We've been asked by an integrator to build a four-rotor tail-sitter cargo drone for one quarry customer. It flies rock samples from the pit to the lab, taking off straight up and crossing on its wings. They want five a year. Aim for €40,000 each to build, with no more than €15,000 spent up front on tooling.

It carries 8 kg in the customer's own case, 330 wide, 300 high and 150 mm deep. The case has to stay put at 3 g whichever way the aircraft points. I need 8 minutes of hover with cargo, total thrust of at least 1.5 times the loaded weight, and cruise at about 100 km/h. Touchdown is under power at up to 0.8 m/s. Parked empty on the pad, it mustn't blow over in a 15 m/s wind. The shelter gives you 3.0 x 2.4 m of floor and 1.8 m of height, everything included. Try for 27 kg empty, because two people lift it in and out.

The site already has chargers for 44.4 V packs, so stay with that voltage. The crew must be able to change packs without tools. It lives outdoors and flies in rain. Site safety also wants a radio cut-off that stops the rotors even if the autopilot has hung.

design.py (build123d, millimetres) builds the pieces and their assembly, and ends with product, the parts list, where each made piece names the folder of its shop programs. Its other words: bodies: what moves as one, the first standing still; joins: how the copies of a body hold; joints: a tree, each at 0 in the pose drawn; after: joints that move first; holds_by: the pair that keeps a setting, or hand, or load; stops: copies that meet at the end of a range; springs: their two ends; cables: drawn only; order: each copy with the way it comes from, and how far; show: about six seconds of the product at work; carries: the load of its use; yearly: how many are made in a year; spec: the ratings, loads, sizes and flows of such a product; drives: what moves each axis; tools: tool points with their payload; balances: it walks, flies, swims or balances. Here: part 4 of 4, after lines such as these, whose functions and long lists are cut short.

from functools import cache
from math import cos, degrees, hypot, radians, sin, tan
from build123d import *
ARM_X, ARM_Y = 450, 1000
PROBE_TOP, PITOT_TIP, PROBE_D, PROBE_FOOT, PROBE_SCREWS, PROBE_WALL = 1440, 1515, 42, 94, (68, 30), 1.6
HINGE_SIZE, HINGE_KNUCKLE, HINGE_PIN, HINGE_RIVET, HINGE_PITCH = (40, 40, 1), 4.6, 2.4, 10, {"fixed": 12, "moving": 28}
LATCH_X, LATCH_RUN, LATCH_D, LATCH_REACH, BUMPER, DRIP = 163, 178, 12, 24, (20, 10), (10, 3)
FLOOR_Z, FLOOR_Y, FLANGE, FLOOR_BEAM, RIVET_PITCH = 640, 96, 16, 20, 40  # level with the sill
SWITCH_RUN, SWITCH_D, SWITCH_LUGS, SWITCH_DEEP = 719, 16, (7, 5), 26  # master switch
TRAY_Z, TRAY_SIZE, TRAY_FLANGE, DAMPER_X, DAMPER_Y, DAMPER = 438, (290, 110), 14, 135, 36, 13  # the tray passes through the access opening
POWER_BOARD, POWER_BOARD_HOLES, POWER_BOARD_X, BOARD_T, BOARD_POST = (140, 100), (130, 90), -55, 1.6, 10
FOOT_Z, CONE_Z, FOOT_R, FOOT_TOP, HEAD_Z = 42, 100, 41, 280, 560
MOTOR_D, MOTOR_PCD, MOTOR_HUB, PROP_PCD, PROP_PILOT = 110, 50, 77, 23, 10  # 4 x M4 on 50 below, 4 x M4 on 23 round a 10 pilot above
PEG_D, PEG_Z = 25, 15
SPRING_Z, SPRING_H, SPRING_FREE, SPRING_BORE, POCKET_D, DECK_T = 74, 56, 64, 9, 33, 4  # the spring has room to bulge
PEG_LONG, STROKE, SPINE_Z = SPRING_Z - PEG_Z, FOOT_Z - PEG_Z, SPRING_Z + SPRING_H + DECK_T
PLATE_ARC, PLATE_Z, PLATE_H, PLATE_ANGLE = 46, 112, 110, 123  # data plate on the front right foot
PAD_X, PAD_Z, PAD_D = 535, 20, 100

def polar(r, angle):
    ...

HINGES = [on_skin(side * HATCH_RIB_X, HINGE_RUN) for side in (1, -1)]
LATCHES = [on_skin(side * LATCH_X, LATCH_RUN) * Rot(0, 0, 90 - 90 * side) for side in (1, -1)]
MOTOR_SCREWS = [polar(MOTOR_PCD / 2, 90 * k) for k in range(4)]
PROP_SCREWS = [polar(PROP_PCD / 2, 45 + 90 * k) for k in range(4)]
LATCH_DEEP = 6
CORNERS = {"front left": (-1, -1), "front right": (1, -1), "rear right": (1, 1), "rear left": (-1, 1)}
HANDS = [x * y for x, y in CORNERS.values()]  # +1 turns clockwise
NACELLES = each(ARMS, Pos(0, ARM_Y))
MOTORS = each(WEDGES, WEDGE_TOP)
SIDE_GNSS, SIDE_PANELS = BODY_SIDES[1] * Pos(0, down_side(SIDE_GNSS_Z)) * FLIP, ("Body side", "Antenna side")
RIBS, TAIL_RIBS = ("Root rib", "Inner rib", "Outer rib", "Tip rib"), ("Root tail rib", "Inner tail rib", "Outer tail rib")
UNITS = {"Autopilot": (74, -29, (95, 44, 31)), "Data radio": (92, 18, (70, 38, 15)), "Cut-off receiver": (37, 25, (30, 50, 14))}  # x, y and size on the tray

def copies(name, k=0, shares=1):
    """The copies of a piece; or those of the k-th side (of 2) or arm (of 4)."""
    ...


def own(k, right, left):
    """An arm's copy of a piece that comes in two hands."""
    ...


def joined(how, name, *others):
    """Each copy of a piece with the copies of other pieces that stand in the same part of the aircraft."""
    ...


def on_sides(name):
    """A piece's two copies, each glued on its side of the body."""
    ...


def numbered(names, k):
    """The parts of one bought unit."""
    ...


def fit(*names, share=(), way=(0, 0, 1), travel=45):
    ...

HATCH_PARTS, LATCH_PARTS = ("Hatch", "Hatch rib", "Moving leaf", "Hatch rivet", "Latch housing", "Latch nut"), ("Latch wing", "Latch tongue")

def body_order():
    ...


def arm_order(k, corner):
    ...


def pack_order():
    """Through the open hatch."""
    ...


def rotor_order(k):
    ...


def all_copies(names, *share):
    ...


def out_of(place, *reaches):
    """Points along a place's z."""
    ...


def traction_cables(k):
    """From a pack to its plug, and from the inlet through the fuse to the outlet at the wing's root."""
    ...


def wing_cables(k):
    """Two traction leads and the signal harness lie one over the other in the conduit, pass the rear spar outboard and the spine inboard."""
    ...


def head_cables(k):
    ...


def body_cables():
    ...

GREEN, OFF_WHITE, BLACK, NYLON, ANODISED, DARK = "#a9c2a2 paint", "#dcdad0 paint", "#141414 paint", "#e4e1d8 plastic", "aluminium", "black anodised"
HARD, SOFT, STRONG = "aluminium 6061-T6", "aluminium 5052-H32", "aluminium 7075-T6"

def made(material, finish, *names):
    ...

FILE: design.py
def standard(size, *names):
    return {name: {"bought": size} for name in names}


def unit(sold_as, material, finish, grams, *threads):
    return {"bought": sold_as, "material": material, "finish": finish, "grams": grams} | ({"threads": list(threads)} if threads else {})


def thread(male, d, pitch, start, end, at=(0, 0)):
    return {"male": male, "d": d, "pitch": pitch, "from": [*at, start], "to": [*at, end]}


MOTOR = "brushless outrunner motor 9825, 140 KV, 44 V, 4200 W peak, with two 6001-2RS bearings and propeller hub"
GX_SOCKET, GX_PLUG = "GX aviation connector, 12 mm panel socket, 6 pins, 125 V, 3 A", "GX aviation plug GX12-6, 6 contacts, 5 mm cable, 125 V, 3 A"
FOOT_TIP, HINGE, LATCH = "rubber foot with stud 30 x 15, M8 x 20, 40 kg", "aluminium butt hinge 40 x 40 x 1", "quarter-turn wing latch for a 12 mm hole, with end stops and detents"
PAYLOAD_KG, LATCH_NAMES = 8, ("right latch", "left latch")

product = {
    "name": "Four-rotor tail-sitter cargo drone",
    "yearly": 5,
    "pieces": {
        **made(HARD, GREEN, "Front skin", "Rear skin", "Hatch", "Hatch frame", "Access panel", "Access frame", "Nose splice", "Side cover"),
        **made(SOFT, GREEN, "Bay rib", "End rib", "Hatch rib", "Cargo floor", "Rail", "Avionics tray"),
        **made(HARD, OFF_WHITE, "Wing skin", "Wing plate", "Outrigger rod"),
        **made(SOFT, OFF_WHITE, *SIDE_PANELS, "Stay"),
        **made(STRONG, ANODISED, "Nose tube", "Main spar", "Rear spar", "Spine"),
        **made(HARD, ANODISED, "Rear tube", "Floor tube", "Main node", "Main tip fitting", "Rear tip fitting", "Node spacer", "Cover post"),
        **made(HARD, ANODISED, "Long pin", "Short pin", "Main root sleeve", "Rear root sleeve"),
        **made(HARD, DARK, "Right seat", "Left seat", "Motor wedge", "Rod end"),
        **made(HARD, "dark grey anodised", "Hub cup"),
        **made(SOFT, ANODISED, "Data plate"),
        **made("PA12", GREEN, "Right head", "Left head", "Right shell", "Left shell", "Nacelle door", "Vented door", "Antenna seat", "Range bracket"),
        **made("PA12", BLACK, "Foot", "Spinner", "Corner cap", "Probe mast", "Antenna base", "Right bracket", "Left bracket", "Outrigger pad"),
        **made("PA12", NYLON, *RIBS, *TAIL_RIBS, "Former", "Hard point", "Large collar", "Small collar", "Nose block", "Battery rack", "Inlet panel", "Cargo guide", "Antenna block"),
        **made("acetal (POM)", "white plastic", "Foot peg"),
        **made("PC", "grey plastic", "Conduit"),
        **made("ABS", "#a9c2a2 plastic", "Tail strip", "Drip strip"),
        **made("ABS", "#dcdad0 plastic", "Edge strip"),
        **made("FR4", "green", "Distribution board"),
        "Motor stator": unit(MOTOR, "steel", DARK, 280, *(thread(False, 4, 0.7, 0, 8, at) for at in MOTOR_SCREWS)),
        "Motor winding": unit(MOTOR, "copper", "copper", 170),
        "Motor bearing": unit(MOTOR, "steel", "steel", 21),
        "Motor rotor": unit(MOTOR, "aluminium", DARK, 275, *(thread(False, 4, 0.7, MOTOR_HUB, MOTOR_HUB - 14, at) for at in PROP_SCREWS)),
        "Clockwise propeller": unit("propeller 26 x 15 in, two blades, clockwise", "carbon fibre", "black plastic", 95),
        "Anticlockwise propeller": unit("propeller 26 x 15 in, two blades, anticlockwise", "carbon fibre", "black plastic", 95),
        "Speed controller": unit("brushless speed controller ESC 60 V 120 A, isolated CAN with terminator, PWM and enable inputs, finned case", "aluminium", DARK, 225),
        "Battery": unit("lithium battery pack 12S 44.4 V 9 Ah 15 C, with protection, thermistor and pull loop", "lithium polymer", "#6c7480 plastic", 2400),
        "Battery strap": unit("hook-and-loop strap 25 x 750", "fabric", "black fabric", 12),
        "Fuse holder": unit("MIDI fuse holder with fuse 80 A 58 V", "PA6", "black plastic", 35),
        "Tap fuse": unit("sealed MINI blade fuse holder with fuse 3 A 58 V, breaks 1000 A", "PA6", "black plastic", 8),
        **dict.fromkeys(("Pack inlet", "Nacelle inlet"), unit("XT90 panel connector, shrouded male, with boot, 500 V 90 A", "PA6", "#202020 plastic", 12)),
        **dict.fromkeys(("Pack plug", "Nacelle plug"), unit("XT90 cable connector, female, with boot, 500 V 90 A", "PA6", "yellow plastic", 8)),
        "Root outlet": unit("XT90 panel connector, female, with boot, 500 V 90 A", "PA6", "#202020 plastic", 12),
        "Root plug": unit("XT90 cable connector, shrouded male, with boot, 500 V 90 A", "PA6", "yellow plastic", 8),
        "Arming socket": unit("XT90-S anti-spark panel connector, female, with boot, 500 V 90 A", "PA6", "#202020 plastic", 12),
        "Arming plug": unit("XT90 arming plug, male, bridged, 500 V 90 A", "PA6", "black plastic", 10),
        "Socket shell": unit(GX_SOCKET, "zinc alloy, nickel plated", "nickel", 5.2, thread(True, 12, 1, 0, 9.5)),
        "Socket insert": unit(GX_SOCKET, "phenolic", "black plastic", 0.6),
        "Socket pins": unit(GX_SOCKET, "brass, silver plated", "brass", 0.49),
        "Socket nut": unit(GX_SOCKET, "brass, nickel plated", "nickel", 1, thread(False, 12, 1, 2, 4)),
        "Plug body": unit(GX_PLUG, "zinc alloy, nickel plated", "nickel", 7.9),
        "Plug ring": unit(GX_PLUG, "zinc alloy, nickel plated", "nickel", 3.6, thread(False, 12, 1, 3.5, 10.1)),
        "Plug insert": unit(GX_PLUG, "phenolic", "black plastic", 0.6),
        "Plug contacts": unit(GX_PLUG, "brass, silver plated", "brass", 0.62),
        "Autopilot": unit("autopilot flight controller with triple IMU, barometer, two CAN ports and PWM, 5 V 3 W", "aluminium", "#d0661c plastic", 75),
        "Airspeed sensor": unit("differential pressure airspeed sensor, 5 V", "ABS", "black plastic", 6),
        "Data radio": unit("telemetry radio modem 900 MHz, 5 V 4 W", "aluminium", "aluminium", 45),
        "Cut-off receiver": unit("flight termination radio receiver with relay contact, 5 V 0.5 W", "ABS", "red plastic", 22),
        "Satellite antenna": unit("GNSS receiver with patch antenna and compass, adhesive mount, 5 V", "ASA", "white plastic", 18),
        "Data antenna": unit("two-pole elbow antenna 900 MHz on SMA bulkhead", "ABS", "black plastic", 22, thread(True, 6.35, 0.7, 0, -9)),
        "Cut-off antenna": unit("elbow whip antenna 433 MHz on SMA bulkhead", "ABS", "black plastic", 20, thread(True, 6.35, 0.7, 0, -9)),
        "Antenna nut": unit("SMA bulkhead nut 1/4-36", "brass", "brass", 0.5, thread(False, 6.35, 0.7, 0, 2)),
        "Strobe": unit("LED strobe lamp, adhesive mount, 5 V 1 W", "PC", "white plastic", 8),
        "Rangefinder": unit("laser rangefinder 40 m, 5 V 0.6 W", "ABS", "black plastic", 12),
        "Pitot tube": unit("pitot-static tube 6 x 120", "aluminium", "aluminium", 8),
        "Tray damper": unit("silicone gel vibration mount 13 x 13, two M3 studs 6 mm, 4 N/mm", "silicone", "grey rubber", 3.5, thread(True, 3, 0.5, 0, -6), thread(True, 3, 0.5, DAMPER, DAMPER + 6)),
        "Foot spring": unit(f"cellular polyurethane hollow spring {PEG_D} x {SPRING_BORE} x {SPRING_FREE}, 12 N/mm", "polyurethane foam", "#c9a45c rubber", 14),
        "Rebound screw": unit("shoulder screw ISO 7379 6 x 60, M5", "steel", "blackened steel", 17, thread(True, 5, 0.8, -2.4, -9.5)),
        "Foot tip": unit(FOOT_TIP, "rubber", "black rubber", 9.36),
        "Foot tip stud": unit(FOOT_TIP, "zinc steel", "zinc steel", 16.27, thread(True, 8, 1.25, 0, 20)),
        "Fixed leaf": unit(HINGE, "aluminium", "aluminium", 3.1),
        "Moving leaf": unit(HINGE, "aluminium", "aluminium", 2.3),
        "Latch housing": unit(LATCH, "zinc alloy", "black", 5.5, thread(True, LATCH_D, 1, 0, -LATCH_DEEP)),
        "Latch nut": unit(LATCH, "zinc steel", "zinc steel", 1, thread(False, LATCH_D, 1, 0, 2)),
        "Latch wing": unit(LATCH, "zinc alloy", "black", 8),
        "Latch tongue": unit(LATCH, "zinc steel", "zinc steel", 4),
        "Hatch bumper": unit("self-adhesive rubber bumper 20 x 10", "rubber", "black rubber", 3),
        "Grommet": unit("nylon snap bushing for a 20 mm hole in thin sheet, bore 18", "PA6", "black plastic", 1),
        "Skin grommet": unit("nylon snap bushing for a 14 mm hole in thin sheet, bore 12", "PA6", "black plastic", 0.5),
        "Master switch": unit("two-pole flush latching push switch for a 16 mm hole, IP65, 3 A 60 V", "brass", "nickel", 14, thread(True, SWITCH_D, 1, 0, -12)),
        "Switch nut": unit("switch bush nut M16 x 1", "brass", "nickel", 2, thread(False, SWITCH_D, 1, 0, 2)),
        "Cable clip": unit("nylon cable stand-off clip, adhesive base 19 x 19, 32 high, for a 14 mm bundle", "PA6", "white plastic", 1.5),
        "Cargo strap": unit("lashing strap 25 x 1000 with cam buckle, 1250 N", "fabric", "black fabric", 32),
        "Board spacer": unit("aluminium round spacer M3 x 10, threaded, outside 6", "aluminium", "aluminium", 0.6, thread(False, 3, 0.5, 0, BOARD_POST)),
        "Bracket insert": unit("brass heat-set insert M4 x 8, 6.3 over the knurl, for a 5.6 hole", "brass", "brass", 0.8, thread(False, 4, 0.7, 0, -8)),
        "Stay insert": unit("brass heat-set insert M5 x 9.5, 7.1 over the knurl, for a 6.4 hole", "brass", "brass", 1, thread(False, 5, 0.8, 0, -9.5)),
        **standard("ISO7380 M3x4", "Access screw"),
        **standard("ISO7380 M3x5", "Spacer screw"),
        **standard("ISO7380 M3x6", "Board screw", "Post screw", "Cover screw", "Door screw"),
        **standard("ISO7380 M3x8", "Cap screw"),
        **standard("ISO7380 M3x10", "Ear screw", "Fuse screw", "Outlet screw"),
        **standard("ISO7380 M4x12", "Bracket screw"),
        **standard("ISO7380 M5x8", "Pin screw"),
        **standard("ISO7380 M5x10", "Stay screw"),
        **standard("ISO7380 M5x30", "Rod bolt", "Rear root bolt"),
        **standard("ISO7380 M6x40", "Main root bolt"),
        **standard("ISO4762 M4x10", "Motor screw"),
        **standard("ISO4762 M4x12", "Seat screw"),
        **standard("ISO4762 M4x30", "Propeller screw"),
        **standard("TAPPING 2.9x9.5", "Shell screw", "Foot screw", "Head screw", "Controller screw", "Pack inlet screw", "Nacelle inlet screw", "Arming socket screw", "Antenna screw", "Spinner screw"),
        **standard("TAPPING 2.9x13", "Probe screw"),
        **standard("ISO7040 M5", "Rod nut"),
        **standard("ISO10511 M3", "Damper nut", "Fuse nut", "Outlet nut"),
        **standard("CLINCH M3", "Cap nut", "Access nut"),
        **standard("CLINCH M5", "Rear root nut"),
        **standard("CLINCH M6", "Main root nut"),
        **standard("INSERT M3x5", "Door insert"),
        **standard("ISO2338 3x6", "Collar dowel", "Main spar dowel", "Rear spar dowel", "Spine dowel"),
        **standard("RIVET 3x1.2", "Rivet"),
        **standard("RIVET 3x1.4", "Hatch rivet"),
        **standard("RIVET 3x2.2", "Sill rivet"),
        **standard("RIVET 3x0.6", "Plate rivet"),
    },
    "bodies": {"airframe": [],
               **{f"{corner} rotor": all_copies(("Motor rotor", "Hub cup", "Propeller screw", "Spinner", "Spinner screw"), k, 4) + own(k, "Clockwise propeller", "Anticlockwise propeller") for k, corner in enumerate(CORNERS)},
               **{f"{corner} leg": numbered(("Foot peg", "Foot tip", "Foot tip stud", "Rebound screw"), k) for k, corner in enumerate(CORNERS)},
               "hatch": all_copies(HATCH_PARTS),
               **{name: numbered(LATCH_PARTS, k) for k, name in enumerate(LATCH_NAMES)}},
    "joins": [
        # Structural epoxy. Nodes and end ribs are bonded with the root bolts in, and the tip rings with their pins in; dowels set everything else on its tube.
        *joined("glue", "Large collar", "Bay rib", "Nose tube", "Collar dowel"), *joined("glue", "Small collar", "Bay rib"),
        *[[name, ("Rear tube-1", "Floor tube-1")[k % 2], "glue"] for k, name in enumerate(copies("Small collar"))],
        *joined("glue", "Nose tube", "Main node", "Nose block", "Battery rack"), *joined("glue", "Rear tube", "Main node", "Battery rack", "Inlet panel"),
        *joined("glue", "Bay rib", "Inlet panel", "Cargo guide"), *joined("glue", "Cargo guide", "Front skin", "Hatch frame"),
        *joined("glue", "End rib", "Main node", "Node spacer"), *joined("glue", "Nose splice", "Nose block"),
        *[join for skin in ("Front skin", "Rear skin") for join in joined("glue", skin, "Bay rib", "End rib", *SIDE_PANELS, "Nose splice", "Tail strip", "Antenna seat")],
        *joined("glue", "Rear skin", "Hatch frame", "Access frame", "Drip strip", "Range bracket"), *joined("glue", "Hatch", "Hatch rib"), *on_sides("Antenna block"), *joined("glue", "Pitot tube", "Probe mast"),
        *[join for rib in RIBS for join in joined("glue", rib, "Main spar", "Rear spar", "Conduit", "Wing skin")], *joined("glue", "Tip rib", "Main spar dowel", "Rear spar dowel"),
        *[join for tail, rib in zip(TAIL_RIBS, RIBS) for join in joined("glue", tail, rib, "Wing skin")], *joined("glue", "Edge strip", "Wing skin"),
        *joined("glue", "Spine", "Former", "Hard point", "Spine dowel", "Main tip fitting", "Rear tip fitting"), *joined("glue", "Rod end", "Outrigger rod"), *joined("glue", "Stay", "Outrigger pad"),
        *joined("glue", "Cargo floor", "Floor tube"),  # a fillet of epoxy along each side of the line where they touch
        # Spars, and the spines in their motor seats, are pinned; the same screws draw the slit sockets shut on them.
        # Adhesive tape or silicone, which can be cut free
        *joined("glue", "Rangefinder", "Range bracket"), *on_sides("Strobe"), *joined("glue", "Bay rib", "Cable clip", "Tap fuse"), *joined("glue", "Hatch bumper", "Rear skin"),
        ["Satellite antenna-1", "Antenna seat-1", "glue"], ["Satellite antenna-2", "Antenna side-1", "glue"], ["Airspeed sensor-1", "Bay rib-2", "glue"], ["Data plate-1", "Foot-2", "glue"],
        *[[*own(k, "Right head", "Left head"), f"Spine-{k + 1}", "glue"] for k in range(4)], *joined("glue", "Avionics tray", *UNITS),
        *joined("glue", "Socket insert", "Socket shell"),
        # Self-clinching nuts and snap bushings
        *joined("press", "End rib", "Main root nut", "Rear root nut", "Cap nut"), *joined("press", "Access frame", "Access nut"),
        *joined("snap", "Grommet", "Bay rib"), *joined("snap", "Skin grommet", "Rear skin"),
        *joined("press", "Door insert", "Former"), *joined("press", "Stay insert", "Foot"), *joined("press", "Bracket insert", "Hard point"),
        # The plugs hold by their sprung contacts and pull out by hand
        *joined("press", "Pack plug", "Pack inlet"), *joined("press", "Root plug", "Root outlet"), *joined("press", "Nacelle plug", "Nacelle inlet"), *joined("press", "Arming plug", "Arming socket"),
        *joined("tie", "Battery strap", "Battery rack"), *joined("tie", "Cargo strap", "Cargo floor"),
        # Screws in metal threads are set in removable thread-locker, and those of doors and covers have a nylon patch; neither has a join here
        # The outrigger's two bolts are pins: their nylon-insert nuts are only run up to touch.
    ],
    "joints": [*({"name": f"{corner} rotor", "type": "hinge", "on": "airframe", "moves": f"{corner} rotor", "at": motor.position, "axis": motor.z_axis.direction} for corner, motor in zip(CORNERS, MOTORS)),
               *({"name": f"{corner} leg", "type": "slide", "on": "airframe", "moves": f"{corner} leg", "at": out_of(nacelle, FOOT_Z)[0], "axis": [0, 0, 1], "range": [0, STROKE]} for corner, nacelle in zip(CORNERS, NACELLES)),
               {"name": "hatch", "type": "hinge", "on": "airframe", "moves": "hatch", "at": out_of(HINGES[0], HINGE_KNUCKLE / 2)[0], "axis": [-1, 0, 0], "range": [0, 180],
                "after": dict.fromkeys(LATCH_NAMES, 90), "holds_by": ["Latch tongue-1", "Hatch frame-1"]},
               *({"name": name, "type": "hinge", "on": "hatch", "moves": name, "at": latch.position, "axis": latch.z_axis.direction, "range": [0, 90], "holds_by": numbered(("Latch housing", "Latch wing"), k)}
                 for k, (name, latch) in enumerate(zip(LATCH_NAMES, LATCHES)))],
    "stops": [{"joint": "hatch", "at": 0, "between": ["Hatch-1", "Hatch frame-1"]}, {"joint": "hatch", "at": 180, "between": ["Hatch-1", "Hatch bumper-1"]},
              *({"joint": f"{corner} leg", "at": at, "between": numbered((name, "Foot"), k)} for k, corner in enumerate(CORNERS) for at, name in ((0, "Rebound screw"), (STROKE, "Foot tip")))],
    "springs": [{"copy": f"Foot spring-{k + 1}", "from": [f"{corner} leg", out_of(nacelle, SPRING_Z)[0]], "to": ["airframe", out_of(nacelle, SPRING_Z + SPRING_H)[0]]} for k, (corner, nacelle) in enumerate(zip(CORNERS, NACELLES))],
    # Direct drive, 0.068 N m/A: 66 A give the rated torque and 91 A the peak, which draws 83 A from the pack; 5700 rpm at most.
    "drives": [{"joint": f"{corner} rotor", "by": [f"Motor stator-{k}", f"Motor rotor-{k}"], "rated": 4.5, "peak": 6.2, "speed": 34200, "brake": False} for k, corner in enumerate(CORNERS, 1)],
    "tools": [{"on": "Cargo floor-1", "at": [0, 0, FLOOR_Z], "payload_kg": PAYLOAD_KG}],
    "carries": [{"on": ["Cargo floor-1"], "newtons": round(3 * 9.81 * PAYLOAD_KG)}, {"on": ["Rail-3", "Rail-4"], "newtons": round(3 * 9.81 * PAYLOAD_KG), "way": [0, -1, 0]},
                {"on": ["Cargo guide-1"], "newtons": round(3 * 9.81 * PAYLOAD_KG), "way": [1, 0, 0]}],  # the cargo at 3 g: in hover, sideways and in cruise
    "balances": True,
    # Rails:
    #   44.4 V traction, one for each motor: pack in the body, XT90, 80 A fuse, XT90 at the wing's root and tip, arming plug, controller; 43 A in hover with cargo and 83 A at peak on 6 mm2 silicone wire.
    #   44.4 V avionics, 0.4 A, twice: from the front right and the rear left pack's fuse through a 3 A tap fuse and one pole of the master switch to the distribution board, where 4.7 ohm limit the inrush.
    #   5 V for autopilot and cut-off receiver, 0.95 A: each feed has a 5.5 V step-down converter of its own, and diodes join the two; the autopilot reads both feeds' voltage.
    #   5 V for data radio and strobes, 1.25 A: a third converter behind its own fuse, with one more fuse for the radio and one for the strobes.
    # Loads and inputs:
    #   Each motor: its speed controller, three leads. It has no brake or encoder; the controller reads back-EMF.
    #   Each controller: CAN pair, a PWM line to fall back on, and the enable line, by the six-core wing harness from the distribution board. The two controllers of a side are the terminated ends of one CAN line.
    #   Stop circuit: the autopilot's arm output runs through the cut-off receiver's relay to all four enable lines, which fall low when it opens; each arming plug cuts its drive's supply, and the master switch the avionics'.
    #   Autopilot: a supply and a signal lead from the distribution board. Data radio and strobes: a two-core lead each from it, and a four-core one for the cut-off receiver; both radios have a coaxial lead to their antenna.
    #   Satellite antennas, rangefinder, airspeed sensor and data radio: one lead each to the autopilot. Two hoses join the pitot tube to the airspeed sensor.
    # The bullet connectors in the controllers' leads, the plugs on the board's headers and at the master switch, and the 200 mm service loops above the avionics tray are left undrawn
    "cables": [*(one for k in range(4) for one in traction_cables(k) + wing_cables(k) + head_cables(k)), *body_cables()],
    "order": [*body_order(), *(one for k, corner in enumerate(CORNERS) for one in arm_order(k, corner)), *fit("Data plate", way=(*polar(1, PLATE_ARC / 2), 0)),
              *fit("Corner cap", way=(1, 0, 0), travel=70), *fit("Cap screw", "Side cover", "Cover screw", travel=55), *pack_order(),
              *(one for k in range(4) for one in rotor_order(k)), *fit("Arming plug")],
    "show": [{"move": dict.fromkeys(LATCH_NAMES, 90), "seconds": 0.3}, {"move": {"hatch": 180}, "seconds": 0.9}, {"move": {"hatch": 0}, "seconds": 0.9}, {"move": dict.fromkeys(LATCH_NAMES, 0), "seconds": 0.3},
             {"light": True, "seconds": 0.3},
             *({"move": {f"{corner} rotor": -hand * turn for corner, hand in zip(CORNERS, HANDS)}, "seconds": seconds, "steady": True} for turn, seconds in ((270, 1), (1080, 1), (3600, 2)))],
    "spec": {"grams": 35000 - 1000 * PAYLOAD_KG, "volts": 44.4, "size": [2 * (ARM_X + PAD_X) + PAD_D, None, PITOT_TIP],
             "loads": [{"on": "Left seat-1", "newtons": 163, "way": [0, 0, 1]},  # full thrust
                       {"on": "Outrigger pad-2", "newtons": 100, "way": [0, 0, 1]},  # a quarter of the take-off weight
                       {"on": "Foot-2", "newtons": 450, "way": [0, 0, 1]},  # a landing that takes the whole stroke
                       {"on": "Foot-2", "newtons": 150, "way": [1, 0, 0]}]},  # a landing with side drift
}
